We rent physiotherapy machines to clinics and sports clubs, where they are wheeled about daily and handled by many people.
We want a mobile massage robot, a six-axis arm on a wheeled base, that treats a patient on a couch while the therapist does other work.

1. Volume: 200 a year. This is a premium product; uptime matters more to us than purchase price.
2. It passes 800 mm doors. Floor footprint at most 700 x 700 mm; with the arm parked, at most 1,000 mm long and 1,400 mm high. Mass at most 160 kg.
3. The arm carries 5 kg, including everything fitted to its tool plate, and reaches at least 800 mm from shoulder to tool plate. It strokes at 0.5 m/s, presses with up to 50 N, and measures that force.
4. Tool plate to ISO 9409-1-50-4-M6.
5. Two treatment heads to begin with, radio-frequency (RF) warming and suction. Two more will follow on the same fitting. Heads change by hand and are kept on the machine.
6. Suction adjustable from 20 to 35 kPa, and never above 45 kPa even if the electronics fail. Overheating must be cut off without software.
7. It sees the patient's shape and notices unexpected contact.
8. Life: five years of eight-hour days, 10,000 hours.
9. With 5 kg at full reach in any direction, a 130 N push at shoulder height must not tip it.
10. One 220 V socket, IEC C14 inlet on the machine, input at most 240 W.
11. Separate stops for operator and patient. The arm never drops. If the mains fails, one person can still move the arm off the patient for at least five minutes.
12. No cable or hose outside the arm. The arm is splash-proof to IP54, for wiping down.
13. Our workshop can exchange any arm joint, and reach the electronics in the base with hand tools.

## Design

**Where the shoulder stands**

Two items pull against each other: reach over a couch, and not tipping on a base that must clear an 800 mm door. So I place the shoulder first.

An upright arm on a column is the obvious layout. Its first axis carries no weight, but its shoulder stays over the column, and the first 340 mm of reach only crosses my own base. I lean the first axis 50° forward instead. From the mount at 948 mm, a 328 mm rise puts the shoulder 209 mm ahead of the base's centre and 1,159 mm up. The upper arm and forearm are 400 mm each, the tool plate stands 103.5 mm beyond the wrist, and the wrist is offset 136 mm. Stretched out, that gives √(903.5² + 136²) = 914 mm.

The lean has a price: J1 now carries sin 50° = 0.77 of the arm's moment.

**Staying upright**

I keep the base 600 mm square, which leaves 100 mm a side in the door. A 700 mm base would move each tipping line out by 50 mm and gain, without ballast, about 100 kg x 9.81 x 0.05 = 49 N m. Two steel ballast plates of 22 kg under the deck, 175 mm behind the front wheels, gain 44 x 9.81 x 0.175 = 75 N m, so I take the ballast. They bolt under a 20 mm steel base plate.

The front wheels are fixed castors. Swivel castors there could turn inward by their 22 mm trail and cost 146 x 9.81 x 0.022 = 32 N m. The rear pair swivels, and a pedal locks both wheel and swivel. With the rear wheels swung in and 5 kg at full reach in the worst direction, I estimate 175 N m left, or 150 N at the shoulder. Without the ballast it would be under 90 N.

The skirt ends 30 mm above the floor. At 10 mm it would catch higher sills, and ramps from 5°; stopped short like that, the machine can tip. The worst case is backing onto a ramp: the rear wheels swing in, and the skirt stands 118 mm behind their axles, 113 mm from the ramp's foot. It clears atan(30 / 113) = 15°. Steeper ramps are no job for one person anyway: at 15° the push is already 146 x 9.81 x 0.26 = 372 N.

A welded frame carries the arm: 80 x 80 x 6 tube on a 15 mm foot, with a 20 mm sloping plate on top. Arm, payload and push together bend it by about 310 N m, some 8 MPa in the tube's full section. Three times that, beside a cable hole, is a tenth of S235's yield. Stiffness sets its size.

**Six joints, three sizes**

Everything for the head must run inside the arm, so each joint needs a hole through its middle. Planetary gearmotors are cheaper, but have backlash and a solid shaft. I use frameless motors with strain wave gears and a crossed roller bearing at the output. Gearing is taken at 75%.

J2 is the worst axis. The payload gives 5 x 9.81 x 0.90 = 44 N m, and the arm about 70 more, with camera and coupling counted again; with the load's own depth I size for 117 N m. A size 25 set with a 1.4 N m motor gives 1.4 x 120 x 0.75 = 126 N m. It is rated 120, and the reducer permits an average of 140. A size 20 joint gives 67 and fails. J1 sees 0.77 x 117 = 90 N m and takes the same joint.

J3 needs about 55 N m. Size 20 gives 0.75 x 120 x 0.75 = 67, and is rated 60. At the wrist, 5 kg at the coupling's mouth hangs at most 342 mm from J4's axis: 17 N m, plus a few for the wrist itself. Size 17 at 100:1 gives 37 and is rated 25, so J4, J5 and J6 share it.

Spring brakes hold 1.5 x 120 = 180 N m at J1 and J2, 144 at J3 and 50 at the wrist, each above its load. J1's bearing takes about 160 N m of tilt, or 2 x 160 / 0.074 = 4.3 kN against 24.3 kN.

Each output passes through a steel ring with eight waisted spokes and strain gauges. That is how the arm notices contact. Soft silicone fills the gaps between the spokes, poured in from behind once the gauges are on; left open, they would let water from the seam into the next link. Housings, hubs and caps are turned aluminium; shafts and torque rings are 42CrMo4.

**Cables that twist**

The cable tubes have bores of 11 and 13 mm. Sheathed cables would twist hard in the short links, so none crosses a joint. From the plug under the arm onward, the cores lie loose round a soft 3 mm suction hose, untwisted at mid-range. The worst core is in the camera's lead at J6: 0.8 mm radius x 3.05 rad / 207 mm = 1.2% shear. Turned acetal bushes guard the tube ends.

**Links and shells**

At 200 a year I sand-cast the five links in A356 with 4.5 mm walls, then mill the joint seats. Die casting would need a costly tool for each. Large openings let hands and drivers in; moulded ABS covers with foam tape close them. Moulding gives the screw feet and inner bosses that a formed sheet can't. Base, column and side panels are 2 to 3 mm ABS, vacuum formed and routed. Brackets and blocks inside are printed.

**The working end**

The ISO plate carries a depth camera, then a bent adapter that turns the tool 45°. A 200 N force sensor sits behind the coupling, and every cover round it stays clear so that no load bypasses it. Six balls under a sprung collar lock a head; pulling the collar back 4 mm frees it. A thread would need no balls, but would twist the electrical contacts. Three lugs and a key let a head in one way only. Both heads stand in wells on the right of the console lid, and two more wells on its left wait for the next two.

A regulator sets the suction, and a spring relief valve lets air in at 40 kPa without power. A bimetal switch opens the RF lead at 45 °C.

**Stopping, and losing the mains**

Both stops open a two-channel relay. RF and pump go off at once, the suction is vented, the drives brake and lift the RF head, and two contactors cut the arm after 0.5 s. During suction a stop doesn't lift: a cup at 40 kPa holds the skin with up to 222 N, and may not have let go yet. The drives then only brake and stop pressing; once both stops are clear and the relay is reset, the therapist moves the arm off with the release button. A 24 V, 1.5 Ah battery holds 36 Wh. Controls and a floating arm take 77 + 105 = 182 W, so it lasts nearly twelve minutes at full capacity, and half of that would still do. While the release button is held, the drives take the arm's weight before their brakes lift.

**Assembly and service**

Each joint is built and tested as a module, then screwed into its link. The half from elbow to tool and the half from foot to upper arm are built apart and then joined, with cables threaded at mid-range. The arm is lowered onto two pins and bolted from below. The base shells go on last and carry no leads: two screws free the rear one, two more the front one. Breaker, suction trap and relief valve sit behind a front hatch.

**Check against the brief**

- Volume: met by the choice of processes; cost not worked out. Uptime isn't shown: failure rates and the time to exchange a joint have to be worked out.
- Size: met. The base is 600 x 600 mm. Parked, the elbow overhangs the front by about 295 mm, for some 895 mm overall of the 1,000 allowed; height is 1,215 mm of 1,400.
- Mass: specified at 140 kg; my sum of pieces says 146. Met either way, with 160 allowed.
- Reach: met, 914 mm against 800. Payload: 5 kg isn't shown yet. J2 then needs 117 of its rated 120 N m, and the arm's weight and the gearing's 75% are assumptions; to be tested on a warm joint. If it falls short, J2 needs a stronger motor.
- Stroke and pressing force: met by the drives and the sensor. 0.5 m/s at full reach is 31°/s, against 180°/s available; the sensor covers 200 N. Pressing down lightens J2, and loads J4 by at most 50 x 0.23 = 12 of its rated 25 N m. But the input misses that speed when the stretched arm is lifted: 86 W, with 58 left.
- Tool plate: met, with four M6 on a 50 mm circle, a 31.5 mm recess and a 6 mm pin hole.
- Heads: met. The next two fit the coupling, and find free wells on the lid if they are no bigger than the first two.
- Suction and overheating: met by design, 40 kPa against 45, and 45 °C; both to be tested, the relief valve at the pump's full flow. Its key can set it as high as 80 kPa, so before release it must give way to one fixed at 40.
- Camera: met for a scan before treatment. It looks 50° away from the tool's direction, so it doesn't see the spot under the head. Contact sensing: to be tested.
- Life: J2's reducer is rated 87 N m at 2,000 rpm for 10,000 h. At 117 N m and 630 rpm that becomes 10,000 x (87/117)³ x 2,000/630 = 13,000 h. Met on paper for the gears, if the supplier confirms his ratings; the twisting cables and the pump are to be tested.
- Tipping: 150 N by estimate against 130, to be tested.
- Input: one C14 inlet in the console's back, as asked; the 240 W is missed. Controls 77 W, holding the arm 105 W and full RF 80 W make 262 W, and moves take more. Lifting the stretched arm at 0.5 m/s alone takes 117 x 0.55 / 0.75 = 86 W. The controller therefore caps the RF and slows the moves, so that together they stay within what is left: 240 - 182 = 58 W, less supply losses. That is less than either takes in full, so how well it warms and how fast it strokes has to be worked out on a first machine. Lifting at full reach is too slow already, so unless J2 can hold the arm with less power, I must ask the buyer whether the input may rise.
- Stops and mains failure: met by design, with more than five minutes in the battery; to be tested.
- Cables inside: met. IP54: to be tested; the open seams at the joints are the likely leak. Behind each, only the silicone between the torque ring's spokes keeps water out of the next link, and the contact sensing must be tested with it in place.
- Service: met, but slow for the joints. The cables must be drawn out and threaded again, and for J1 the console comes off first.

Three weak spots remain. Sills too high for the 75 mm wheels and ramps steeper than 15° still stop the machine short, and it can tip there. Such sills must be bridged with a gentler ramp, such ramps avoided, and the manual must say so. That doesn't remove the hazard: I have yet to ask the buyer what his sites have, and worse ones need larger wheels and a higher skirt. A cup at 40 kPa holds the skin with up to 222 N, more than the sensor's range, so the controller vents it before the arm lifts; whether the cup lets go in time is to be tested. And the joints have no hard stops; only the controller keeps their limits, and a fault there could tear the cables. Each joint needs a stop before release.

The model that follows has no answer to the input yet, no stops in the arm's joints and no relief valve fixed at 40 kPa. It can't be released before that is settled, and before the stop during suction and the sealing of the joints are tested.

design.py (build123d, millimetres) builds the pieces and their assembly, and ends with product, the parts list, where each made piece names the folder of its shop programs. Its other words: bodies: what moves as one, the first standing still; joins: how the copies of a body hold; joints: a tree, each at 0 in the pose drawn; stops: copies that meet at the end of a range; couples: gears, screws, belts and cables; springs: their two ends; cables: drawn only; order: each copy with the way it comes from, and how far; show: about six seconds of the product at work; yearly: how many are made in a year; spec: the ratings, loads, sizes and flows of such a product; drives: what moves each axis; tools: tool points with their payload. Part 1 of 6:

FILE: design.py
"""Mobile massage robot: a six-axis arm on the sloping top of a column, with a console behind it and castors under its skirt."""
import functools
import math
from collections import defaultdict, namedtuple
from types import SimpleNamespace

from build123d import *


# ================================================================ SIZES
# ---------------------------------------------------------------- axes
TILT, MOUNT_Y, MOUNT_Z = 50, 42, 948  # the first axis leans forward from the middle of the arm plate
SHOULDER_RISE, UPPER_LENGTH, ELBOW_OFFSET, FORE_LENGTH, WRIST_OFFSET, FLANGE_RISE = 328, 400, 50, 400, 136, 103.5
POSE = (0, 67.5, 108.5, 0, 135, 0)  # parked, counted from the arm stretched out along its first axis
RANGES = ((-175, 175), (-135, 135), (-140, 170), (-175, 175), (-175, 175), (-175, 175))
NEUTRAL = [sum(ends) / 2 for ends in RANGES]  # here the cables lie untwisted
SPEED, PAYLOAD = 180, 5
J1_DROP, BARREL_SEAM, J4_RISE, WRIST_SEAM, J6_RISE = 262, 58, 180.5, 51, 71  # where the joints seat in their links
SEAM_GAP = 1

FOOT_AT = Pos(0, MOUNT_Y, MOUNT_Z) * Rot(TILT, 0, 0)
SHOULDER_AT = FOOT_AT * Pos(0, 0, SHOULDER_RISE) * Rot(0, 0, POSE[0])
UPPER_AT = SHOULDER_AT * Rot(POSE[1], 0, 0)
ELBOW_AT = UPPER_AT * Pos(0, -ELBOW_OFFSET, UPPER_LENGTH) * Rot(POSE[2], 0, 0)
FORE_AT = ELBOW_AT * Pos(0, ELBOW_OFFSET, FORE_LENGTH) * Rot(0, 0, POSE[3])
WRIST_AT = FORE_AT * Rot(POSE[4], 0, 0)
FLANGE_AT = WRIST_AT * Pos(-WRIST_OFFSET, 0, FLANGE_RISE) * Rot(0, 0, POSE[5])

# Each joint's seat in the link that holds its housing, and the same place in the link that its output is screwed to; +z is the output side.
J1_SEAT = Pos(0, 0, -J1_DROP) * Rot(180, 0, 0)
J2_SEAT = J3_SEAT = J2_OUT = Pos(BARREL_SEAM, 0, 0) * Rot(0, 90, 0)
J4_SEAT = Pos(0, ELBOW_OFFSET, J4_RISE)
J5_SEAT = J5_OUT = Pos(-WRIST_SEAM, 0, 0) * Rot(0, -90, 0)
J6_SEAT = Pos(-WRIST_OFFSET, 0, J6_RISE)
J1_OUT = Pos(0, 0, SHOULDER_RISE) * J1_SEAT
J3_OUT = Pos(0, -ELBOW_OFFSET, UPPER_LENGTH) * J3_SEAT
J4_OUT = Pos(0, 0, J4_RISE - FORE_LENGTH)
J6_OUT = Pos(0, 0, J6_RISE - FLANGE_RISE)

# ---------------------------------------------------------------- fits and fasteners
SLIP, PRESS, BOND, EDGE = 0.04, 0.02, 0.15, 0.3  # a pilot's play, a press fit, the glue line on a shell, a broken edge
PITCH = {2: 0.4, 3: 0.5, 4: 0.7, 5: 0.8, 6: 1.0, 8: 1.25, 10: 1.5}
CLEAR = {2: 2.4, 3: 3.4, 4: 4.5, 5: 5.5, 6: 6.6, 8: 9, 10: 11}
CAP_HEAD = {2: (3.8, 1.5), 3: (5.5, 2.5), 4: (7, 3), 5: (8.5, 4), 6: (10, 5), 8: (13, 6), 10: (16, 8)}  # ISO 4762: across the head, key
BUTTON_HEAD = {3: (5.7, 1.65, 2), 4: (7.6, 2.2, 2.5)}  # ISO 7380: across, high, key
SUNK_HEAD = {3: (6.72, 2), 4: (8.96, 2.5), 6: (13.44, 4)}  # ISO 10642: across, key
HEAD_ROOM = {3: 6.2, 4: 8, 5: 9.5, 6: 13}
LOCK_NUT, WASHER = {4: (7, 3.2, 5)}, {6: (6.4, 12, 1.6)}  # ISO 10511: across flats, thread, high; ISO 7089: bore, across, thick
POINT = 0.3  # a drill's point, as a share of its diameter

# ---------------------------------------------------------------- joints: three sizes of one layout
BEARING_FLOOR, CAP_HEIGHT, SEAL_WIDTH, PILOT, CUP_FACE, CUP_WASHER = 2, 5, 4, 2, -1, 1.5
RING_RECESS, CLAMP_GAP = 2.5, 0.02  # the hub is faced to suit its measured bearing, for this gap: the torque ring nips the inner ring, and then seats on the hub
CAP_SHIM = 0.5  # picked 0.03 to 0.05 under the measured gap: the bearing cap nips the outer ring, and then seats on it; its screws take 1.6 N m
LINK_SCREWS, WINDOW, GAUGE_RECESS, FOIL = 8, 3, 0.5, 0.3
BRAKE_HEIGHT, BRAKE_EAR, BRAKE_HUB, STANDOFF, BOARD, ENCODER, READ_GAP, READ_IN = 13, 2, 5, 20, 1.6, 2.5, 0.5, 2.8
SEAT_LENGTH, LEAD_HOLE, RING_PLAY, SHAFT_FLAT, TUBE_SEAL = 14, 4.5, 0.12, 0.5, 3
SHIELD_FLANGE, SHIELD_SCREW, SHIELD_SCREW_Z, SCREW_SUNK = 1, 8, 5.2, 0.25
PHASE_X, PHASE_Y, PHASE_HOLE = -15.9, (5.6, -5.6, -11), 1.25  # where the motor's wires are soldered into its board
BRAKE_SOCKET = (6.75, -11)  # on the board's outer face
# Three drive boards carry a loop clip for the cables, on a standoff in place of one of their screws: which screw, and how far the cables run straight outside the clip.
Hold = namedtuple("Hold", "screw straight")
CLIPS = {"J2": Hold(0, 20), "J3": Hold(1, 8), "J6": Hold(0, 18)}
CLIP = SimpleNamespace(bore=6, band=0.8, width=6, offset=9, tab=3.5, hole=3.2, post=8)
# Beside a pilot or a round dowel, a diamond pin sets the turn and takes torque: diameter, pressed shank, relieved head.
Pin = namedtuple("Pin", "d shank head")
JOINT_PIN, HUB_PIN, FRAME_PIN, PIN_PLAY = Pin(3, 4.5, 3.5), Pin(4, 5.5, 4.5), Pin(8, 15, 9), 0.02
# The sealed bearings that carry a cable tube's rear end in the rotor.
BALL_6701 = SimpleNamespace(ball=6701, journal=12, ball_d=18, ball_width=4, ball_inner=13.9)
BALL_6702 = SimpleNamespace(ball=6702, journal=15, ball_d=21, ball_width=4, ball_inner=16.9)


def joint(**sizes):
    """A joint's sizes and the heights that follow from them; z = 0 is its seat on the link."""
    j = SimpleNamespace(**sizes)
    j.bearing_top = BEARING_FLOOR + j.bearing_width
    j.housing_top, j.hub_top = j.bearing_top - 1 - CAP_SHIM, j.bearing_top + RING_RECESS - CLAMP_GAP
    j.neck = j.bearing_bore + 8  # the seal runs here
    j.seal_d = j.neck + 7
    j.ring_top = j.bearing_top + CAP_HEIGHT + 1 + j.ring_flange
    j.gauge_face = j.ring_top - GAUGE_RECESS  # the next link stays clear of the spokes
    j.opening = j.neck + 4.4
    j.gear_top = CUP_FACE - j.cup_length
    j.plate_top, j.generator_top = j.gear_top - j.gear_width, j.gear_top + 3 + TUBE_SEAL
    j.ball_top = j.plate_top - 3
    j.motor = min(j.plate_top - j.plate - j.gear_m - 0.5 - j.motor_length / 2, j.ball_top - j.ball_width - 3 - j.stack / 2)
    j.shield_top = j.motor - j.motor_length / 2 - 1
    j.rear = j.shield_top - j.ball_width - 2
    j.shaft_end, j.ring_face = j.rear - BRAKE_HUB - 5.5, j.rear - BRAKE_HEIGHT - 0.8 - ENCODER
    j.tube_top, j.tube_end, j.tube_d = j.bearing_top + 0.5, j.ring_face - 0.6 - ENCODER, j.tube_ball.journal
    j.tube_bore, j.bush_d, j.encoder_seat = j.tube_d - 2 * j.tube_wall, j.hub_circle - 8, max(j.journal - 1, j.tube_ball.ball_d) + 4
    j.flat = (j.journal - 1) / 2 - SHAFT_FLAT  # on both ends of the rotor shaft
    j.board = j.rear - BRAKE_EAR - STANDOFF
    return j


SMALL = joint(
    size=17, ratio=100, rated=25, peak=55, gear_torque=31, gear_lasting=51, gear_d=60, gear_width=6.5, gear_circle=54, gear_count=8, gear_m=3, gear_screw=16, pitch_d=43.2, cup_length=21.4,
    boss=29, boss_bore=12.5, boss_height=4.5, boss_circle=21, boss_count=6, boss_m=5, boss_screw=12, gear_grams=(68, 30, 56),
    stack=10, motor_length=19, gap_d=43, rotor_bore=33, rim=1.8, motor_torque=0.5, motor_grams=(68, 70, 54), plate=3,
    bearing_bore=30, bearing_d=55, bearing_width=10, bearing_pitch=42, bearing_load=8.36, bearing_grams=(72, 48),
    ball=6803, journal=17, ball_d=26, ball_width=5, ball_inner=19.9, shaft_bore=13, tube_ball=BALL_6701, tube_wall=0.5,
    housing_d=63, flange_d=73.5, flange_circle=68, flange_count=8, cap_screw=25, hub_circle=24, hub_count=6, hub_m=4, hub_pin=JOINT_PIN,
    ring_d=60, ring_bore=14, ring_flange=5, ring_circle=53, ring_m=3, ring_screw=10, spoke=1.2,
    brake_d=56, brake_torque=0.5, brake_grams=(105, 12), board_d=60, board_hole=12, board_circle=53, lead_circle=51, socket=21, encoder_d=(42, 26))
MEDIUM = joint(
    size=20, ratio=120, rated=60, peak=105, gear_torque=52, gear_lasting=64, gear_d=70, gear_width=7.5, gear_circle=62, gear_count=16, gear_m=3, gear_screw=16, pitch_d=50.8, cup_length=21.3,
    boss=32, boss_bore=16, boss_height=4, boss_circle=24, boss_count=8, boss_m=5, boss_screw=12, gear_grams=(115, 42, 95),
    stack=10, motor_length=20, gap_d=51, rotor_bore=40, rim=2, motor_torque=0.75, motor_grams=(89, 103, 72), plate=3,
    bearing_bore=50, bearing_d=80, bearing_width=13, bearing_pitch=64, bearing_load=20.9, bearing_grams=(158, 112),
    ball=6804, journal=20, ball_d=32, ball_width=7, ball_inner=23.8, shaft_bore=16.5, tube_ball=BALL_6702, tube_wall=1,
    housing_d=76, flange_d=94, flange_circle=87, flange_count=8, cap_screw=30, hub_circle=40, hub_count=8, hub_m=4, hub_pin=HUB_PIN,
    ring_d=80, ring_bore=28, ring_flange=6, ring_circle=73, ring_m=4, ring_screw=12, spoke=1.3,
    brake_d=66, brake_torque=1.2, brake_grams=(150, 20), board_d=74, board_hole=15, board_circle=63, lead_circle=60, socket=29.5, encoder_d=(52, 34))
LARGE = joint(
    size=25, ratio=120, rated=120, peak=200, gear_torque=87, gear_lasting=140, gear_d=85, gear_width=10, gear_circle=75, gear_count=16, gear_m=4, gear_screw=20, pitch_d=63.5, cup_length=21.8,
    boss=40, boss_bore=20, boss_height=5, boss_circle=30, boss_count=8, boss_m=6, boss_screw=16, gear_grams=(190, 66, 170),
    stack=13, motor_length=24, gap_d=63, rotor_bore=51, rim=2.2, motor_torque=1.4, motor_grams=(164, 168, 120), plate=4,
    bearing_bore=60, bearing_d=90, bearing_width=13, bearing_pitch=74.2, bearing_load=24.3, bearing_grams=(173, 127),
    ball=6805, journal=25, ball_d=37, ball_width=7, ball_inner=28.8, shaft_bore=20, tube_ball=BALL_6702, tube_wall=1,
    housing_d=90, flange_d=103, flange_circle=96.5, flange_count=12, cap_screw=30, hub_circle=49, hub_count=8, hub_m=5, hub_pin=HUB_PIN,
    ring_d=90, ring_bore=37, ring_flange=6, ring_circle=83, ring_m=4, ring_screw=12, spoke=2.6,
    brake_d=66, brake_torque=1.5, brake_grams=(150, 24), board_d=74, board_hole=15, board_circle=63, lead_circle=60, socket=29.5, encoder_d=(52, 34))

# ---------------------------------------------------------------- links
# A link is a neck that blends into one or two barrels along x. Rows of the neck: z, x from and to, y from and to, fullness (2 is round).
Barrel = namedtuple("Barrel", "y z seam radius widest swell end full blend")
Link = namedtuple("Link", "rows middle barrels fan count draft", defaults=(0,))
SHOULDER = Link(((-266, -65, 65, -65, 65, 2), (-246, -65, 65, -65, 65, 2), (-225, -62, 62, -62, 62, 2), (-200, -56, 56, -56, 56, 2), (-165, -49, 49, -49, 49, 2),
                 (-125, -43, 43, -43, 43, 2.3), (-80, -46, 47, -44, 44, 2.7), (-35, -49, 50, -45, 45, 3)),
                0, (Barrel(0, 0, BARREL_SEAM, 54.5, -15, 1.5, -56, 4, 45),), (-266, -95), 38)
UPPER = Link(((30, 66, 116.5, -46, 46, 2.8), (130, 66, 129, -45, 49, 2.8), (220, 66, 135, -45, 46, 2.8), (290, 66, 137, -54, 35, 2.8), (370, 66, 136, -80, 6, 2.8)),
             87, (Barrel(0, 0, BARREL_SEAM + SEAM_GAP, 54.5, 87, 0.5, 113, 3, 36), Barrel(-ELBOW_OFFSET, UPPER_LENGTH, BARREL_SEAM + SEAM_GAP, 53, 87, 0.5, 138, 4.1, 30)), (95, 305), 60, 0.03)
ELBOW = Link(((28, -43, 48, -26, 58, 3), (60, -44, 47, -15, 76, 2.8), (95, -42, 44, -4, 87, 2.5), (145, -41, 41, 7, 90, 2.2), (185, -39.5, 39.5, 10.5, 89.5, 2), (207, -39.5, 39.5, 10.5, 89.5, 2)),
             0, (Barrel(0, 0, BARREL_SEAM, 53, 0, 0.2, -46, 3.8, 42),), (207, 95), 38, 0.03)
FORE = Link(((-201, -39.5, 39.5, -39.5, 39.5, 2), (-184, -39.5, 39.5, -39.5, 39.5, 2), (-150, -38, 38, -38, 38, 2), (-100, -37, 36, -35, 35, 2.1), (-60, -36, 42, -31, 31, 2.4), (-32, -38, 50, -27, 27, 2.6)),
            0, (Barrel(0, 0, -WRIST_SEAM, 39.5, 10, 0, 71, 4.5, 30),), (-201, -70), 44)
NECK_END, BLEND_FADE, AROUND, CAST_PAST = 40, 14, 28, 4
LINK_WALL, COVER_WALL, BOSS_D, BOSS_LENGTH, COVER_SEAT, COVER_DEPTH = 4.5, 2.5, 9, 9, 3, 64
COVER_ROUND = COVER_WALL / 2  # inside a moulding, where two walls meet
COVER_GAP, COVER_FOOT, TAPE, TAPE_INSET = 0.7, 7, 1, 0.4  # a cover stands on its feet, and squeezes the foam tape on its rim by 30%
DRAFT, SHUT_OFF = math.tan(math.radians(0.6)), math.tan(math.radians(3))  # of a cover's walls, and of its open end
# A cover takes what lies beyond a plane across x, between two heights. Its screws: y, z. Its own bosses across, and how long the link's are.
Cover = namedtuple("Cover", "link x side z screws boss length", defaults=(9.6, BOSS_LENGTH))
SHOULDER_COVER = Cover(SHOULDER, -27, -1, (-90, 100), ((39, 29), (-39, 29), (49, -18), (-49, -18), (37, -52), (-37, -52)), length=6)  # J2's end shield stays over 3 off the raw casting
UPPER_COVERS = (Cover(UPPER, 91, 1, (-100, 50), ((34, 34), (-34, 34), (34, -34), (-34, -34))),
                Cover(UPPER, 91, 1, (UPPER_LENGTH - 48, UPPER_LENGTH + 100), tuple((y - ELBOW_OFFSET, UPPER_LENGTH + z) for y, z in ((32, 32), (-32, 32), (32, -32), (-36, -30))), 14))
ELBOW_COVER = Cover(ELBOW, -20, -1, (-100, 84), ((29, -36), (-41, -22), (58, 42), (-16, 52)))
FORE_COVER = Cover(FORE, 52, 1, (-100, 100), ((0, 32), (28, -16), (-28, -16)))
ROLL_SEAM, BAND_WIDTH, BAND_THICK, ROLL_D, ROLL_LENGTH, ROLL_SCREWS = 203, 11.5, 1.5, 64, 12.5, 8
BAND_STRETCH = 1.6  # the band is so much smaller across than its seat
WRIST_D, WRIST_NECK, WRIST_BLEND, WRIST_BOTTOM, WRIST_CAP = (78.5, 86), 79, 16, -68, 11  # across at the bottom and at the top
WRIST_INNER_BLEND = 18
WRIST_DOOR, WRIST_CIRCLE = (19, 38, 15), 64  # the cover's side panel: from the barrel's axis, up to, its rounded top; its screws
FOOT_D, FOOT_FLANGE, FOOT_WAIST, FOOT_LEDGE, FOOT_COLLAR, FOOT_BORE = 150, 24, 130, 59, 110, 93
FOOT_BOLTS, FOOT_DOWELS, FOOT_CIRCLE = (54, 38), 64, 122  # four M8 on a circle of 132, two dowels of 8, the cap's screws
TRIM_D, TRIM_BORE, TRIM_Z, TRIM_HEIGHT = 148, 134, 88, 7

# ---------------------------------------------------------------- flange and tool
FLANGE_D, FLANGE_CIRCLE, FLANGE_RECESS, FLANGE_PIN, CABLE_BORE = 86, 50, 31.5, 6, 12  # ISO 9409-1-50-4-M6
BUTTON_FLAT, BUTTON_PLATE, BUTTON_SCREWS, BUTTON_Z, BUTTON_D, BUTTON_LEAD = 40.5, (24, 29, 2), (17, 18), -16, 12, -3.5
BLANK_ANGLE, BAND_SEAM = 45, -7  # a blank plate stands beside the button's; a fine seam runs round the band
HOOD_R, HOOD_WING, HOOD_CORNER, HOOD_LOW, HOOD_HIGH, HOOD_SLOPE, HOOD_WALL = 46, 72, 10, 36, 62, (12, -28), 2.5
HOOD_SCREWS = ((37, 62), (-37, 62), (37, 33), (-37, 33))
HOOD_PORT, PORT_PLUG, FINE_SEAM = (48, 10), (9, 8), (0.8, 0.4)  # where the plug sits in the hood's side, and its size; a seam's width and depth
CAMERA, CAMERA_Y, CAMERA_PLATE, CAMERA_SCREWS, LENS_SLOT = (60, 18, 26), 55, 4, 22, (59, 11)
CAMERA_TILT, CAMERA_SEAT, CAMERA_CORNER, CAMERA_PLAY, CAMERA_GRIP = 5, (54, 3), 5, 0.5, 2.6  # the camera leans outward on a milled seat, and so looks past the sleeve
PANE, PANE_Y, HOOD_EDGE = 2, (14, 64), 1  # the dark pane runs from side to side across the hood's ledge
POST_D, POST_FLANGE, POST_SCREWS = 39, (66, 8), (11.5, 6)
SLEEVE_D, SLEEVE_FROM, BEND_Z, BEND_R, BEND = 76, 30, 62, 52, 45
STEM = BEND_R * math.tan(math.radians(BEND / 2))
BEND_END = Pos(0, 0, BEND_Z + STEM) * Rot(BEND, 0, 0) * Pos(0, 0, STEM)
CUP_TOP, CUP_FLOOR, SENSOR_D, SENSOR_TOP, DARK_RING = 30, 6, 60, 24, (69, 8)
COUPLING_D, COUPLING_CONE, COUPLING_NECK, COUPLING_BORE, COUPLING_FLOOR, COUPLING_CIRCLE = (60, 51), (42, 63), 41, 33, 54, 50
COUPLING_STEP, MOUTH, COLLAR_D, LUG_CIRCLE, INSERT_D, INSERT_TOP, CONTACTS = 69, 90, 54, 48.5, 26, 94, (18, 6)
LUG_ANGLES, LUG_DEPTH = (30, 150, 280), 7.5  # one lug stands off its third, so that a head goes on one way round only
# Six balls lock a head's spigot, until the sprung collar is pulled back
LATCH_BALL, LATCH_BALLS, LATCH_DEPTH, COLLAR_TRAVEL, COLLAR_RELIEF, KEY_Z, KEY_SLOT, PIN_Z = 5, 6, 8, 4, 43.5, 78, (4.2, 2), 57
HEAD_KEY, HEAD_KEY_Z, HEAD_KEY_IN, PAD_PIN = (3, 6), 74, 2.3, (2, 6, 21)  # a pin in the bore stops a head 13 short of the contacts until it stands right; a pin clocks its pads
COLLAR_SEAM = 5  # under the mouth
COLLAR_SPRING = SimpleNamespace(wire=0.4, outer=3.2, coils=12, free=16, fitted=13, circle=46.5, hole=3.5)
HEAD_NECK, HEAD_D, HEAD_FLARE, HEAD_SPIGOT, HEAD_CORE, HEAD_WAIST, HEAD_TIP = 56, 92, 56, 28, 50, 62, 82
HEAD_STACK = (5, 6, 18, 5, 8, 18)  # light ring, trim, waist, trim, insulator, electrode
HEAD_BORE, HEAD_FLOOR, HEAD_PADS, PADS_D, INSULATOR_D, CENTRE_ELECTRODE, AIR_WAY = 42, 16, 4.5, 26.3, 56, (40, 1.5), 2
SENSOR_WELL, CUT_OUT, SKIN_PROBE = 26, (16, 11, 4), (7, 25, -8.5)  # behind the centre electrode: across, long, off the axis
SUCTION_D, SUCTION_MOUTH, SUCTION_END, SUCTION_FLOOR, SUCTION_FILLET = 100, 84, 107, 66, 8  # the skin has 35 to rise in
# An O-ring on a plug, squeezed by 20% and 15%: its bore and cord, its groove across and wide, and the height of its middle
Seal = namedtuple("Seal", "bore cord groove width z")
NIPPLE_SEAL, HOLDER_SEAL = Seal(3.5, 1.5, 3.6, 2, -0.5), Seal(38, 2, 38.6, 2.65, 58)
AIR_SOCKET, NIPPLE_TIP, SEAL_PLAY, SEAL_LEAD = (6, 8), -3, 0.2, (1, 1.5)  # the socket across and deep; a sealed bore's lead-in, wider by and long
HOLDER_D, HOLDER_Z, HOLDER_RIM, FILTER_D, FILTER_Z, FILTER_DISC, OIL_PAD = 52, (48, 72), 4, 32, 52, 6, 10  # the filter in the cup's floor

# ---------------------------------------------------------------- base and column
# Rows: z, half width, front, rear, y of the widest line, fullness.
BODY = ((0, 300, -300, 300, 0, 3.7), (90, 294, -294, 293, 0, 3.7), (130, 286, -286, 286, 5, 3.6), (155, 270, -268, 281, 20, 3.4), (172, 250, -232, 276, 35, 3.2),
        (186, 228, -180, 271, 48, 2.9), (200, 208, -135, 266, 56, 2.6), (222, 184, -95, 257, 57, 2.4), (250, 160, -74, 240, 57, 2.3), (285, 137, -60, 212, 57, 2.3),
        (335, 113, -46, 178, 57, 2.3), (390, 94, -33, 153, 57, 2.3), (460, 81, -22, 138, 57, 2.3), (540, 77, -20, 135, 57, 2.3), (700, 78, -30, 135, 57, 2.3),
        (820, 83, -55, 135, 57, 2.3), (930, 84, -90, 127, 57, 2.3), (985, 81, -105, 119, 57, 2.3), (1080, 70, -125, 103, 57, 2.3))
BASE_LEVELS = (0, 6, 15, 28, 44, 61, 79, 97, 116, 134, 149, 161, 171, 180, 189, 199, 211, 223, 234, 242)
COLUMN_LEVELS = (205, 212, 225, 247, 275, 310, 350, 400, 460, 530, 610, 700, 790, 870, 935, 985, 1025, 1053, 1070)
BODY_AROUND, SHELL, SHELL_EDGE, SHELL_SEAM, SHELL_GAP, COLUMN_Y = 40, 3, 32, 225, 0.3, 57  # base and column each part into a front and a rear shell
ARCH_TOP, ARCH_HALF, ARCH_R = 82, 245, 350
SKIRT = (30, 88)  # it clears ramps up to 15 degrees
TOE_WIDTH, TOE_Z, TOE_R, TOE_Y, TOE_WALL = 80, (45, 135), 15, 227, 4  # a walled recess behind each rear castor lets a toe onto its brake pedal
CREASE_Z, CREASE_TILT, CAP_BULGE = 970, 30, 0.9  # where the column turns in toward the ring, at y = 0
CAP_ROUNDS = (1.5, 4)  # the cap's inside corners, and the outside of its sleeve's floor
HATCH_WIDTH, HATCH_Z, HATCH_GAP, HATCH_THICK, HATCH_HINGE, KNUCKLE, HATCH_OPEN = 164, (93, 160), 1.2, 9, (-285.5, 101), 7, 106
SERVICE_Z, BREAKER_X, TRAP_X, RELIEF_X, GLAND_AT, HAND_STOP, HAND_STOP_Y = 146, -30, 24, 52, (-66, 140), (66, 28, 14), -256  # what is reached through the hatch
GRIP, MAGNET_AT, POCKET_BACK, POCKET_LIP, POCKET_LEDGE = (100, 147, 5), (72, -268, 130), -228, -248, (55, 12)
DECK, DECK_GAP, DECK_Z, DECK_THICK = 554, 2.5, 100, 20  # its corners follow the shell
# Fixed castors stand under the arm and swivel castors under the console, as far out as the skirt lets them. With the payload at full reach
# in any direction and the rear wheels swung in, 175 N m keep the cart upright: a push of 150 N at the shoulder
FRONT_WHEELS, REAR_WHEELS = (210, -204), (196, 199)
BALLAST, BALLAST_AT, BALLAST_THICK, BALLAST_BOLTS = (490, 230), (-6, -29), 25, (150, 70)  # it lies off the middle to balance the first two heads
FRAME_FOOT, FRAME_THICK, FRAME_BOLTS, FRAME_DOWELS, TUBE, TUBE_WALL, GUSSET, ARM_PLATE, CABLE_WAY = 200, 15, (82, 36), (62, 62), 80, 6, (55, 120, 8), (156, 20), 50
TUBE_HOLES, TUBE_HOLE, RIB_LEVELS, RIB_THICK, RIB_SCREW_Y, REAR_POSTS = (290, 470), 24, (520, 760), 14, 72, (610, 780)
SHELL_BLOCK, BLOCK_Y, SHELL_SCREWS, REAR_SEAT, GROMMET = (35, 16), -255, (45, 114), 5, (18, 29, 1.5)
SEAM_LAP, LAP_X, JAW, JAW_X, JAW_SCREW, LEAD_IN = 20, 175, 8, 256, (265, 90), 3  # a rib under each seam of the base has two jaws, one of them screwed to the deck
CONNECTOR = SimpleNamespace(d=36, low=-24, top=16, flange=(70, 3), circle=60)  # the arm is plugged in at its plate
DECK_TOP = DECK_Z + DECK_THICK

# ---------------------------------------------------------------- console
CHEEK_AT, CHEEK_ANGLE, CHEEK, CONSOLE_Z = (60, 104), 33, 4, (250, 820)  # each side stands on a plane that leaves the column there
CHEEK_REACH, CHEEK_LEAN, BACK_R, BACK_LIP, BACK_GAP, LID = 146, 0.055, 10, 3, 0.3, 6
BEAD = ((250, 136), (283, 92), (328, 54), (388, 26), (453, 10), (525, 5), (613, 7), (718, 14), (820, 23))  # z, distance along the side
BEAD_SECTION, PANEL, PANEL_MARGIN, PANEL_Z = (2.5, 1.5), 2, 8, (274, 817)
SCOOP = ((325, 108, 126, -6), (355, 96, 126, 2), (400, 76, 126, 9), (455, 61, 126, 12), (520, 57, 126, 12), (620, 60, 126, 11), (685, 63, 124, 7), (740, 68, 120, -7))  # z, from, to, depth
SPEAKER_AT, SPEAKER_D, GRILLE_D, GRILLE_PITCH, GRILLE_HOLE = (89, 745), 50, 46, 4.2, 2.2
PANEL_SCREWS = ((135, 789), (143, 482), (155, 300))
PANEL_MAGNETS, MAGNET_SEAT = ((38, 420), (33, 700)), (6.2, 0.6)  # they hold the front edge
HANDLE, HANDLE_Z, BACK_SCREWS = (270, 50, 30), (787, 819), ((90, 10), (112, 554))  # across, standing out, corners
FAN_AT, FAN, INLET_Y, VENT_Y, TABLET, DOCK_Y = (70, 150), (60, 25, 50), 70, 490, (245, 160, 8), 290
STOP_AT, BUTTONS_AT = (58, 200), {"reset": (-30, 165), "release": (-90, 210)}  # 130 across is free round the stop button
BUTTON_GUARD = (28, 10)  # a collar round the release button: across, high
HEAD_WELLS, WELL_OUT, WELL_RIM = (71, 172), 60, 30  # the heads stand in two ears of the lid, along its sides and out from them; the left one waits for the next two heads
HANDLE_POST, HANDLE_BAR, BAR_SCREWS = 30, (250, 30, 8), 8  # steel carries the handle to the frame
DOCK_LEAD = (DOCK_Y + 55, 6)
SHELF_LEVELS, SHELF, SHELF_Y, SHELF_DROP, SHELF_POSTS = (565, 680), (160, 104, 2.5), 137, 60, (20, (22, 48))

# ---------------------------------------------------------------- bought units: length, width, height, place
Unit = namedtuple("Unit", "length width height at")
SUPPLY_48 = Unit(240, 115, 41, Pos(-172, 0, DECK_TOP) * Rot(0, 0, -90))
SUPPLY_24 = Unit(159, 97, 30, Pos(0, -108, DECK_TOP))
CONTROLLER = Unit(200, 120, 40, Pos(172, 0, DECK_TOP) * Rot(0, 0, 90))
PUMP = Unit(90, 50, 45, Pos(-64, 205, DECK_TOP))
RESISTOR = Unit(100, 40, 20, Pos(58, 205, DECK_TOP) * Rot(0, 0, 180))
RELAY = Unit(90, 70, 23, Pos(165, -152, DECK_TOP))
BATTERY = Unit(90, 72, 46, Pos(179, 153, DECK_TOP) * Rot(0, 0, 180))
REGULATOR = Unit(82, 32, 30, Pos(-20, 252, DECK_TOP) * Rot(0, 0, 180))
VACUUM_SENSOR = Unit(36, 32, 20, Pos(-110, 252, DECK_TOP) * Rot(0, 0, 180))
DIODE = SimpleNamespace(size=(38, 25, 12), holes=30, poles=(6.5, 7.5), at=Pos(-72, -178, DECK_TOP))  # SOT-227
CONTACTOR = SimpleNamespace(d=38, height=46, holes=56, poles=18, places=[Pos(x, 172, DECK_TOP) for x in (-151, -193)])
COMPUTER = Unit(130, 84, 46, Pos(0, SHELF_Y + 58, SHELF_LEVELS[0]))
GENERATOR = Unit(130, 84, 36, Pos(0, SHELF_Y + 58, SHELF_LEVELS[1]))
UNIT_EAR, SAFETY_BOARD, SAFETY_AT = 12, (90, 70, 4), Pos(-150, -168, DECK_TOP)
CASTOR = SimpleNamespace(wheel=75, tread=25, height=DECK_Z, plate=(60, 50, 2.5), holes=(48, 38), trail=22, hub=29, sheet=2.5, race=(50, 9), pedal=(28, 80), pedal_swing=10)
# What is held in a panel by a nut: thread, pitch, the nut across its flats and high.
Neck = namedtuple("Neck", "d pitch flats nut")
BUTTON_NECK, BREAKER_NECK, GLAND_NECK, BUTTON_TRAVEL = Neck(19, 1, 22, 3), Neck(10, 1, 14, 2.5), Neck(12, 1.5, 15, 4), 2.5


# ================================================================ FEATURES
FAR = 2000
Holes = namedtuple("Holes", "places d depth blind tap thread counter sink ream", defaults=(False, 0, 0, None, 0, False))
Turned = namedtuple("Turned", "outside inside")
FLIP = Rot(180, 0, 0)


def circle(d, count, z=0, start=0, turn=Pos()):
    """Places on a bolt circle. A hole runs down a place's z, and a screw's head stands up along it."""
    return [Rot(0, 0, start + 360 * k / count) * Pos(d / 2, 0, z) * turn for k in range(count)]


def radial(d, count, z, start=0):
    return circle(d, count, z, start, Rot(0, 90, 0))


def corners(x, y, z=0, turn=Pos()):
    return [Pos(a * x, b * y, z) * turn for a, b in ((1, 1), (-1, 1), (-1, -1), (1, -1))]


def within(frame, places, rise=0):
    return [frame * place * Pos(0, 0, rise) for place in places]


def tapped(places, m, thread, through=False):
    return Holes(places, round(m - PITCH[m], 1), thread if through else thread + 2.5 * PITCH[m], not through, m, thread)


def clearance(places, m, depth, head=0):
    return Holes(places, CLEAR[m], depth, counter=(HEAD_ROOM[m], head) if head else None)


def pin_seat(places, pin, depth):
    """The hole that a diamond pin is pressed into."""
    return Holes(places, pin.d, depth, ream=True)


def pin_hole(places, pin, through=0, gap=0):
    """The hole that takes a diamond pin's head."""
    return Holes(places, pin.d + PIN_PLAY, through or pin.head - gap + 1, not through, ream=True)


def drill(*sets):
    """Cuts sets of holes out of the piece that is being built."""
    for h in sets:
        mouth = h.tap or h.d
        side = [(h.sink, 0), (mouth, (mouth - h.sink) / 2)] if h.sink else [(mouth, 0)]
        if h.counter:
            side = [(h.counter[0], 0), (h.counter[0], -h.counter[1]), (h.d, -h.counter[1])]
        if h.tap:
            side += [(h.tap, -h.thread), *[(h.d, -h.thread)] * h.blind]
        side += [(h.d, -h.depth)] * (side[-1][1] > -h.depth) + [(0, -h.depth - POINT * h.d * h.blind)]
        tool = spun([(0, 0), *side])
        add([place * tool for place in h.places], mode=Mode.SUBTRACT)


def steps(top, *rungs, inside=False):
    """One side of a turned piece, from the top down: each diameter and the height at which it ends. Edges are broken."""
    points, way = [], 1 if inside else -1
    for k, (d, to) in enumerate(rungs):
        above, below = (way * (rungs[i][0] - d) / 2 if 0 <= i < len(rungs) else EDGE for i in (k - 1, k + 1))
        above, below = (min(max(step, 0), EDGE) for step in (above, below))
        points += [(d + 2 * way * above, top)] * (above > 0) + [(d, top - above), (d, to + below)] + [(d + 2 * way * below, to)] * (below > 0)
        top = to
    return [p for p, q in zip(points, [(FAR, FAR), *points]) if math.dist(p, q) > 1e-6]


def stepped(top, outside, inside):
    return Turned(steps(top, *outside), steps(top, *inside, inside=True))


def section(piece):
    """Half the section of a turned piece. A point is a diameter and a height; a third number is the radius of the arc that leads to it."""
    with BuildSketch(Plane.XZ) as half:
        with BuildLine():
            for side in piece:
                for a, b in zip(side, side[1:]):
                    if len(b) > 2:
                        RadiusArc((a[0] / 2, a[1]), (b[0] / 2, b[1]), b[2])
                    else:
                        Line((a[0] / 2, a[1]), (b[0] / 2, b[1]))
            for end in (0, -1):
                Line(*((side[end][0] / 2, side[end][1]) for side in piece))
        make_face()
    return half.sketch


def spun(points):
    return Solid.revolve(Face(Wire.make_polygon([(d / 2, 0, z) for d, z in points])), 360, Axis.Z)


def rod(d, low, high, at=Pos()):
    return at * Solid.make_cylinder(d / 2, high - low, Plane.XY.offset(low))


def block(x=(-FAR, FAR), y=(-FAR, FAR), z=(-FAR, FAR), at=Pos()):
    x, y, z = sorted(x), sorted(y), sorted(z)
    return at * Solid.make_box(x[1] - x[0], y[1] - y[0], z[1] - z[0], Plane((x[0], y[0], z[0])))


# ---------------------------------------------------------------- sculpted surfaces
def row_at(rows, z):
    """The row at height z, on curves that pass through the given rows and never overshoot them."""
    z = min(max(z, rows[0][0]), rows[-1][0])
    k = max(i for i in range(len(rows) - 1) if rows[i][0] <= z)
    a, b = rows[k], rows[k + 1]
    h, t = b[0] - a[0], (z - a[0]) / (b[0] - a[0])
    return [(1 + 2 * t) * (1 - t) ** 2 * u + t * (1 - t) ** 2 * h * p + t * t * (3 - 2 * t) * v + t * t * (t - 1) * h * q
            for u, v, p, q in zip(a, b, *row_slopes(rows)[k:k + 2])]


@functools.cache
def row_slopes(rows):
    rates = [[(v - u) / (b[0] - a[0]) for u, v in zip(a, b)] for a, b in zip(rows, rows[1:])]
    return [rates[0], *([2 * p * q / (p + q) if p * q > 0 else 0 for p, q in zip(a, b)] for a, b in zip(rates, rates[1:])), rates[-1]]


def crossing(inside, near, far):
    """Where a test stops holding, between a value at which it does and one at which it doesn't."""
    for _ in range(20):
        mid = (near + far) / 2
        near, far = (mid, far) if inside(mid) else (near, mid)
    return near


def lofted(sections, wall=0):
    """The solid through closed sections of points; with a wall, the room that lies so far inside it."""
    wires, last = [], len(sections) - 1
    for i, ring in enumerate(sections):
        below, above, count = sections[max(i - 1, 0)], sections[min(i + 1, last)], len(ring)
        normals = [(ring[(k + 1) % count] - ring[k - 1]).cross(above[k] - below[k]).normalized() for k in range(count)]
        if i in (0, last):  # the two ends stay flat
            up = (ring[count // 3] - ring[0]).cross(ring[2 * count // 3] - ring[0]).normalized()
            normals = [(n - up * n.dot(up)) / (1 - n.dot(up) ** 2) for n in normals]
        points = [p - n * wall for p, n in zip(ring, normals)]
        half = count // 2
        ways = [((points[k + 1] - points[k - 1]) * 8 - points[k + 2] + points[k - 2]) / 12 for k in (0, half)]
        wires.append(Wire([Edge.make_spline(points[:half + 1], ways, parameters=list(range(half + 1)), scale=False),
                           Edge.make_spline(points[half:] + points[:1], [way * 1.01 for way in ways[::-1]], parameters=list(range(half + 1)), scale=False)]))
    return Solid.make_loft(wires)


def neck_row(link, z):
    """A neck's row, which levels off past its ends, and how far past them z lies."""
    row = row_at(link.rows, z)
    slope = row_slopes(link.rows)[0 if z < row[0] else -1]
    past = z - row[0]
    return [row[0], *(v + rate * NECK_END / 4 * math.tanh(4 * past / NECK_END) for v, rate in zip(row[1:], slope[1:]))], abs(past)


def link_depth(link, x, y, z):
    """How far a point lies outside a link: its neck, with a blend to each barrel that fades out at the seam."""
    (at, x0, x1, y0, y1, n), past = neck_row(link, z)
    u, v = (x - link.middle) / ((x1 if x > link.middle else x0) - link.middle), abs(2 * y - y0 - y1) / (y1 - y0)
    w = past / NECK_END * any(abs(at - b.z) < b.radius for b in link.barrels)
    gap = ((u ** n + v ** n + w ** n) ** (1 / n) - 1) * (x1 - x0 + y1 - y0) / 4 + link.draft * abs(x - link.middle) * (len(link.barrels) - 1)
    for b in link.barrels:
        along = (x - b.widest) / (b.seam - b.widest)
        across = math.hypot(y - b.y, z - b.z) / (b.radius + b.swell * (1 - max(along, 0) ** 2) + link.draft * abs(b.seam - b.widest) * (1 - abs(along)))
        barrel = ((across ** b.full + max((x - b.widest) / (b.end - b.widest), 0) ** b.full) ** (1 / b.full) - 1) * b.radius
        blend = b.blend * math.tanh(max(1 - along, 0) * abs(b.seam - b.widest) / BLEND_FADE) + 1e-9
        gap = min(gap, barrel) - max(1 - abs(gap - barrel) / blend, 0) ** 3 * blend / 6
    return gap


@functools.cache
def link_sections(link):
    """Sections of a link on planes that fan round its corners. fan: the heights at which the first and the last plane cross the seam's."""
    def reach(start, way):
        return start + way * crossing(lambda s: link_depth(link, *(start + way * s)) < 0, 0, 130)

    first, sections = link.barrels[0], []
    side, rise = math.copysign(1, first.widest - first.seam), math.copysign(1, link.fan[1] - link.fan[0])
    for i in (0, 0.3, 0.8, 1.4, 2.1, *range(3, link.count)) if len(link.barrels) == 1 else range(link.count):
        t = i / (link.count - 1)
        share, turn = (1 - (1 - t) ** 2.6, t ** 1.25) if len(link.barrels) == 1 else (t ** 3 * (10 - 15 * t + 6 * t * t), 2 * t - 1)
        lean = turn * abs(turn) * (2.7 - 1.7 * abs(turn))  # the planes close up toward a seam
        way = Vector(side * math.cos(lean * math.pi / 2), 0, rise * math.sin(lean * math.pi / 2))
        line = [Vector(first.seam - side * CAST_PAST, 0, link.fan[0] + (link.fan[1] - link.fan[0]) * share) + way * s for s in range(-12, 200, 4)]
        grid = [p + Vector(0, y, 0) for p in line for y in range(-100, 101, 10)]
        inside = [max(-link_depth(link, *p), 0) ** 2 for p in grid]
        centre = sum((p * w for p, w in zip(grid, inside)), Vector()) / sum(inside)
        a, b = reach(centre, way), reach(centre, -way)
        centre, wide = (a + b) / 2, Vector(0, -side * rise, 0)
        stretch = (a - b).length / (reach(centre, wide) - reach(centre, -wide)).length
        turns = [2 * math.pi * k / AROUND for k in range(AROUND)]
        sections.append([reach(centre, (wide * math.sin(t) - way * stretch * math.cos(t)).normalized()) for t in turns])
    return sections


@functools.cache
def link_body(link, wall=0):
    return lofted(link_sections(link), wall)


def body_point(z, degrees):
    """The point of the base and column at height z and an angle round it."""
    _, half, front, rear, mid, n = row_at(BODY, z)
    c, s = math.cos(math.radians(degrees)), math.sin(math.radians(degrees))
    r = (abs(c) ** n + abs(s) ** n) ** (-1 / n)
    return Vector(r * c * half, mid + r * s * (rear - mid if s > 0 else mid - front), z)


def under_the_skin(z, degrees, depth):
    """The point so deep under the skin of the base or the column."""
    along, up = body_point(z, degrees + 0.1) - body_point(z, degrees - 0.1), body_point(z + 0.5, degrees) - body_point(z - 0.5, degrees)
    return body_point(z, degrees) - along.cross(up).normalized() * depth


def in_body(point):
    _, half, front, rear, mid, n = row_at(BODY, point.Z)
    return abs(point.X / half) ** n + abs((point.Y - mid) / (rear - mid if point.Y > mid else mid - front)) ** n < 1


@functools.cache
def base_body(wall=0):
    return lofted([[body_point(z, 360 * k / BODY_AROUND) for k in range(BODY_AROUND)] for z in BASE_LEVELS], wall)

@functools.cache
def column_body(wall=0):
    return lofted([[body_point(z, 90 + 360 * k / BODY_AROUND) for k in range(BODY_AROUND)] for z in COLUMN_LEVELS], wall)


# ================================================================ JOINTS
def cap_places(j, z):
    return circle(j.flange_circle, j.flange_count, z, 180 / j.flange_count)


def keeper_places(j, z):
    """Two short screws keep the bearing cap on while the joint is off its link."""
    return circle(j.flange_circle, 2, z)


def gear_places(j, z):
    return circle(j.gear_circle, j.gear_count, z, 180 / j.gear_count, FLIP)


def cup_places(j, z):
    return circle(j.boss_circle, j.boss_count, z, 180 / j.boss_count, FLIP)


def hub_places(j, z):
    return circle(j.hub_circle, j.hub_count, z)


def link_places(j, z):
    return circle(j.ring_circle, LINK_SCREWS, z, 180 / LINK_SCREWS)


def seat_pin(j, z, turn=Pos()):
    return circle(j.flange_circle, 1, z, 90, turn)


def hub_pin(j, z, turn=Pos()):
    return circle(j.hub_circle + 1, 1, z, 180 / j.hub_count, turn)


def link_pin(j, z, turn=Pos()):
    return circle(j.ring_circle, 1, z, 90 / LINK_SCREWS, turn)


def shield_places(j, d):
    return radial(d, 3, j.rear + SHIELD_SCREW_Z, 30)


def board_places(j, z):
    return circle(j.board_circle, 3, z, 0, FLIP)


def clip_place(j, hold):
    """The clip's eye points at the joint's axis."""
    return board_places(j, j.board - BOARD - CLIP.post)[hold.screw] * Rot(0, 0, -math.degrees(math.asin(2 * CLIP.offset / j.board_circle)))


def joint_housing_shape(j):
    cup_room, hub_room = math.ceil(j.pitch_d + 2), math.ceil(j.bearing_pitch + 3)
    end = j.rear + SHIELD_FLANGE
    return stepped(j.housing_top, ((j.flange_d, 0), (j.housing_d - SLIP, end)),
                   ((j.bearing_d, BEARING_FLOOR), *[(hub_room, -4)] * (hub_room > cup_room), (cup_room, j.gear_top), (j.gear_d, end)))


def joint_housing_holes(j):
    top = j.housing_top
    return (clearance(cap_places(j, top), 3, top), tapped(keeper_places(j, top), 3, 7), pin_seat(seat_pin(j, top), JOINT_PIN, top), tapped(gear_places(j, j.gear_top), j.gear_m, 8),
            Holes(shield_places(j, j.housing_d), CLEAR[3], (j.housing_d - j.gear_d) / 2 + 0.5, sink=SUNK_HEAD[3][0] + 2 * SCREW_SUNK))


def make_joint_housing(j):
    with BuildPart() as housing:
        revolve(section(joint_housing_shape(j)), Axis.Z)
        drill(*joint_housing_holes(j))
    return housing.part


def output_hub_shape(j):
    return stepped(j.hub_top, ((j.bearing_bore - SLIP / 2, BEARING_FLOOR), (j.bearing_bore + 6, CUP_FACE - 1)),
                   ((j.bush_d, j.tube_top), (j.tube_d, CUP_FACE), (j.boss, CUP_FACE - 1)))


def output_hub_holes(j):
    return (tapped(hub_places(j, j.hub_top), j.hub_m, 9), pin_hole(hub_pin(j, j.hub_top), j.hub_pin, gap=CLAMP_GAP),
            tapped(cup_places(j, CUP_FACE), j.boss_m, j.boss_screw - j.boss_height - CUP_WASHER + 1.5 * PITCH[j.boss_m]))


def make_output_hub(j):
    with BuildPart() as hub:
        revolve(section(output_hub_shape(j)), Axis.Z)
        drill(*output_hub_holes(j))
    return hub.part


def bearing_cap_shape(j):
    low = j.housing_top + CAP_SHIM  # the cap presses the split ring shut
    return stepped(j.bearing_top + CAP_HEIGHT, ((j.flange_d, low),), ((j.seal_d - 3, j.bearing_top + 0.2 + SEAL_WIDTH), (j.seal_d, j.bearing_top), (j.bearing_d, low)))


def bearing_cap_holes(j):
    top = j.bearing_top + CAP_HEIGHT
    return (clearance(cap_places(j, top) + keeper_places(j, top), 3, top - j.housing_top - CAP_SHIM),)


def make_bearing_cap(j):
    with BuildPart() as cap:
        revolve(section(bearing_cap_shape(j)), Axis.Z)
        drill(*bearing_cap_holes(j))
    return cap.part


def make_cap_shim(j):
    with BuildPart() as shim:
        with BuildSketch():
            Circle(j.flange_d / 2)
            Circle(j.bearing_d / 2 + 0.1, mode=Mode.SUBTRACT)
        extrude(amount=CAP_SHIM)
        drill(clearance(cap_places(j, CAP_SHIM) + keeper_places(j, CAP_SHIM), 3, CAP_SHIM))
    return shim.part


def torque_ring_shape(j):
    return stepped(j.ring_top, ((j.ring_d - RING_PLAY, j.ring_top - j.ring_flange), (j.neck, j.bearing_top)),
                   ((j.neck + 2 * WINDOW + 1.4, j.gauge_face), (j.ring_bore, j.hub_top + CLAMP_GAP), (j.bearing_bore, j.bearing_top)))


def torque_ring_holes(j):
    web = j.gauge_face - j.hub_top - CLAMP_GAP
    return (clearance(hub_places(j, j.gauge_face), j.hub_m, web, j.hub_m), tapped(link_places(j, j.ring_top), j.ring_m, j.ring_flange, True),
            pin_seat(hub_pin(j, j.gauge_face), j.hub_pin, web), pin_seat(link_pin(j, j.ring_top), JOINT_PIN, j.ring_flange))


def torque_ring_window(j):
    """The radius of the windows' middle line and half their angle. A waisted spoke stands between two, and strains about 0.03% at the rated torque."""
    radius = j.neck / 2 + 0.5 + WINDOW / 2
    return radius, 180 / LINK_SCREWS - math.degrees((j.spoke + WINDOW) / 2 / radius)


def make_torque_ring(j):
    radius, half = torque_ring_window(j)
    with BuildPart() as ring:
        revolve(section(torque_ring_shape(j)), Axis.Z)
        with BuildSketch(Plane.XY.offset(j.ring_top)):
            for k in range(LINK_SCREWS):
                SlotArc(Edge.make_circle(radius, start_angle=360 * k / LINK_SCREWS - half, end_angle=360 * k / LINK_SCREWS + half), WINDOW)
        extrude(amount=-j.ring_flange, mode=Mode.SUBTRACT)
        drill(*torque_ring_holes(j))
    return ring.part


def make_spoke_filler(j):  # silicone, poured into one of the torque ring's windows and drawn set
    radius, half = torque_ring_window(j)
    with BuildPart() as filler:
        with BuildSketch(Plane.XY.offset(j.gauge_face)):
            SlotArc(Edge.make_circle(radius, start_angle=-half, end_angle=half), WINDOW - SLIP)
        extrude(amount=GAUGE_RECESS - j.ring_flange)
    return filler.part


def make_cup_washer(j):
    with BuildPart() as washer:
        with BuildSketch():
            Circle(j.boss / 2)
            Circle(j.tube_d / 2 + 0.5, mode=Mode.SUBTRACT)
            with PolarLocations(j.boss_circle / 2, j.boss_count, 180 / j.boss_count):
                Circle(CLEAR[j.boss_m] / 2, mode=Mode.SUBTRACT)
        extrude(amount=CUP_WASHER)
    return washer.part


def make_cable_tube(j):
    with BuildPart() as tube:
        with BuildSketch(Plane.XY.offset(j.tube_end)):
            Circle((j.tube_d - SLIP) / 2)
            Circle(j.tube_d / 2 - j.tube_wall, mode=Mode.SUBTRACT)
        extrude(amount=j.tube_top - j.tube_end)
    return tube.part


def cable_bush_shape(j):
    """The cables twist in its rounded mouth, which stands clear of the steel. The torque ring shuts its flange into the hub."""
    top, mouth = j.ring_top + 0.2, min(math.floor((j.ring_bore - j.tube_bore) / 2 - 0.5), 5)
    return Turned(steps(top, (j.ring_bore - 0.2, j.hub_top + CLAMP_GAP - 0.2), (j.bush_d - 0.2, j.tube_top)),
                  [(j.tube_bore + 2 * mouth, top), (j.tube_bore, top - mouth, -mouth), (j.tube_bore, j.tube_top)])


def make_cable_bush(j):
    with BuildPart() as bush:
        revolve(section(cable_bush_shape(j)), Axis.Z)
    return bush.part


def board_bush_shape(j):
    """It keeps the cables off the edges of the tube and the board; the tube's end shuts its flange in. z = 0 is the board's face toward the joint."""
    top, low, bore, mouth = j.tube_end - j.board - 0.3, -BOARD - 1, min(j.tube_bore - 0.4, j.board_hole - 1.6), 0.4
    return Turned([*steps(top, (j.board_hole + 2.6, 0), (j.board_hole - 0.1, low))[:-2], (j.board_hole - 0.1, low)],
                  [(bore + 2 * mouth, top), (bore, top - mouth), (bore, low + mouth), (bore + 2 * mouth, low, -mouth)])


def make_board_bush(j):
    with BuildPart() as bush:
        revolve(section(board_bush_shape(j)), Axis.Z)
    return bush.part


def encoder_hub_shape(j):
    """It caps the rotor shaft, and carries the motor's encoder ring outside and the cable tube's bearing inside."""
    ball, seat = j.tube_ball, j.journal - 1
    return stepped(j.rear - BRAKE_HUB, ((j.encoder_seat + 3, j.ring_face + ENCODER), (j.encoder_seat - SLIP, j.ring_face)),
                   (*[(seat, j.shaft_end - 0.5)] * (seat > ball.ball_d - 2), (ball.ball_d - 2, j.ring_face + ball.ball_width), (ball.ball_d - PRESS / 2, j.ring_face)))


def make_encoder_hub(j):
    with BuildPart() as hub:
        revolve(section(encoder_hub_shape(j)), Axis.Z)
    return hub.part


def motor_plate_shape(j):
    low = j.ball_top - j.ball_width
    return stepped(j.plate_top, ((j.gear_d - SLIP, j.plate_top - j.plate), (j.ball_d + 5, low)),
                   ((math.ceil(j.pitch_d + 1), j.plate_top - 0.8), (math.ceil(j.ball_inner + 2), j.ball_top + 1), (j.ball_d, low)))


def motor_plate_holes(j):
    return (clearance(circle(j.gear_circle, j.gear_count, j.plate_top, 180 / j.gear_count), j.gear_m, j.plate),)


def make_motor_plate(j):
    with BuildPart() as plate:
        revolve(section(motor_plate_shape(j)), Axis.Z)
        drill(*motor_plate_holes(j))
    return plate.part


def rotor_shaft_shape(j):
    seat, journal, shoulder, half = j.journal - 1 - SLIP / 2, j.journal + PRESS / 2, j.ball_inner - 0.3, j.stack / 2 + 2
    return stepped(j.gear_top + 2, ((seat, j.plate_top + 0.3), (journal, j.ball_top - j.ball_width), (shoulder, j.motor + half), (j.rotor_bore - SLIP, j.motor - half),
                                    (j.rotor_bore + 3, j.motor - half - 1.5), (shoulder, j.shield_top), (journal, j.rear + 2), (seat, j.shaft_end)), ((j.shaft_bore, j.shaft_end),))


def shaft_flats(j):
    """Where the flats for the wave generator and the brake disc begin, and the shoulders at which they end."""
    return (j.gear_top + 2, j.plate_top + 0.3), (j.shaft_end, j.rear + 2)


def make_rotor_shaft(j):
    with BuildPart() as shaft:
        revolve(section(rotor_shaft_shape(j)), Axis.Z)
        add([block(x=(j.flat - SLIP / 4, FAR), z=ends) for ends in shaft_flats(j)], mode=Mode.SUBTRACT)
    return shaft.part


def end_shield_shape(j):
    return stepped(j.motor - j.stack / 2, ((j.gear_d - SLIP, j.rear + SHIELD_FLANGE), (j.housing_d - 0.5, j.rear)),
                   ((j.gear_d - 2 * j.rim + 0.8, j.shield_top + 0.5), (j.ball_d + SLIP / 2, j.rear + 2), (math.ceil(j.ball_inner + 2), j.rear)))


def end_shield_holes(j):
    """The cones of three countersunk screws set the shield without play, and clamp the housing's wall on it."""
    thick, wall = j.shield_top + 0.5 - j.rear, (j.housing_d - j.gear_d) / 2
    return (tapped(board_places(j, j.rear), 3, thick, True), Holes(circle(j.lead_circle, 1, j.rear, 180, FLIP), LEAD_HOLE, thick),
            tapped(shield_places(j, j.gear_d), 3, SHIELD_SCREW + SCREW_SUNK - wall + 1)._replace(sink=4.6))


def make_end_shield(j):
    with BuildPart() as shield:
        revolve(section(end_shield_shape(j)), Axis.Z)
        drill(*end_shield_holes(j))
    return shield.part


def make_drive_board(j):
    with BuildPart() as board:
        with BuildSketch():
            Circle(j.board_d / 2)
            Circle(j.board_hole / 2, mode=Mode.SUBTRACT)
            with PolarLocations(j.board_circle / 2, 3):
                Circle(1.6, mode=Mode.SUBTRACT)
            with Locations((-j.lead_circle / 2, 0)):
                Circle(LEAD_HOLE / 2, mode=Mode.SUBTRACT)
            with Locations([(PHASE_X, y) for y in PHASE_Y]):
                Circle(PHASE_HOLE / 2, mode=Mode.SUBTRACT)
        extrude(amount=BOARD)
    return board.part


# ---------------------------------------------------------------- the joints' bought parts
def make_ring(outside, inside, low, high):
    with BuildPart() as ring:
        with BuildSketch(Plane.XY.offset(low)):
            Circle(outside / 2)
            Circle(inside / 2, mode=Mode.SUBTRACT)
        extrude(amount=high - low)
    return ring.part


def make_ball_inner(j):
    with BuildPart() as ring:
        revolve(section(Turned([(j.ball_inner, j.ball_width), (j.ball_inner, 0)], steps(j.ball_width, (j.journal, 0), inside=True))), Axis.Z)
    return ring.part


def make_ball_outer(j):
    with BuildPart() as ring:
        revolve(section(Turned(steps(j.ball_width, (j.ball_d, 0)), [(j.ball_inner + 0.3, j.ball_width), (j.ball_inner + 0.3, 0)])), Axis.Z)
    return ring.part


def make_wave_spring(j):
    return make_ring(j.ball_d - 0.8, math.ceil(j.ball_inner + 2), j.ball_top, j.ball_top + 1)


def make_lead_sleeve():
    return make_ring(LEAD_HOLE - SLIP, LEAD_HOLE - 0.8, -10, 0)


CLIP_EYE = Pos(0, -CLIP.offset, CLIP.band)


def make_cable_clip():  # drawn shut; its screw stands on z, and the cables run along x
    with BuildPart() as clip:
        with BuildSketch(Plane.YZ):
            with Locations((-CLIP.offset, 0)):
                Rectangle(CLIP.offset + CLIP.tab, 2 * CLIP.band, align=Align.MIN)
            with Locations((CLIP_EYE.position.Y, CLIP_EYE.position.Z)):
                Circle(CLIP.bore / 2 + CLIP.band)
                Circle(CLIP.bore / 2, mode=Mode.SUBTRACT)
        extrude(amount=CLIP.width / 2, both=True)
        Hole(CLIP.hole / 2)
    return clip.part


def make_gauge_ring(j):  # the gauges of opposite spokes are wired so that the tilting moment cancels
    return make_ring(j.neck + 2 * WINDOW + 1, j.neck - 6, j.gauge_face, j.gauge_face + FOIL)


def make_motor_encoder(j):
    return make_ring(j.encoder_d[0], j.encoder_seat, j.ring_face, j.ring_face + ENCODER)


def make_output_encoder(j):  # its hub stops on the tube bearing's inner ring
    with BuildPart() as ring:
        revolve(section(stepped(j.ring_face, ((j.tube_ball.ball_inner, j.tube_end + ENCODER), (j.encoder_d[1], j.tube_end)), ((j.tube_d, j.tube_end),))), Axis.Z)
    return ring.part


def make_circular_spline(j):
    with BuildPart() as spline:
        revolve(section(stepped(j.gear_top, ((j.gear_d - SLIP / 2, j.plate_top),), ((j.pitch_d + 0.1, j.plate_top),))), Axis.Z)
        drill(clearance(gear_places(j, j.plate_top), j.gear_m, j.gear_width))
    return spline.part


def make_flexspline(j):
    teeth, wall, web, boss = j.pitch_d - 0.3, j.pitch_d - 0.9, CUP_FACE - 1.6, j.boss - SLIP / 2
    with BuildPart() as cup:
        add(spun([(j.boss_bore, CUP_FACE), (boss - 0.6, CUP_FACE), (boss, CUP_FACE - 0.3), (boss, web), (wall - 3, web), (wall, web - 1.5), (wall, j.gear_top + 1), (teeth, j.gear_top),
                  (teeth, j.plate_top + 0.1), (wall - 1, j.plate_top + 0.1), (wall - 1, web - 1.8), (wall - 3.5, web - 0.6), (boss, web - 0.6),
                  (boss, CUP_FACE - j.boss_height), (j.boss_bore, CUP_FACE - j.boss_height)]))
        drill(clearance(cup_places(j, CUP_FACE - j.boss_height), j.boss_m, j.boss_height))
    return cup.part


def make_wave_generator(j):
    low, balls = j.plate_top + 0.3, 0.82 * j.pitch_d
    with BuildPart() as plug:
        revolve(section(stepped(j.generator_top, ((j.journal + 6, j.gear_top), (j.pitch_d - 2.1, low)),
                                ((j.tube_ball.ball_d, j.generator_top - TUBE_SEAL), (j.tube_d + 1, j.gear_top + 2.2), (j.journal - 1, low)))), Axis.Z)
        with BuildSketch(Plane.XY.offset(low)):  # the gap between the thin bearing's races
            Circle(balls / 2 + 1.2)
            Circle(balls / 2 - 1.2, mode=Mode.SUBTRACT)
        extrude(amount=j.gear_width / 3, mode=Mode.SUBTRACT)
        add(block((j.flat, j.journal / 2 + 0.5), (-4, 4), shaft_flats(j)[0]))
    return plug.part
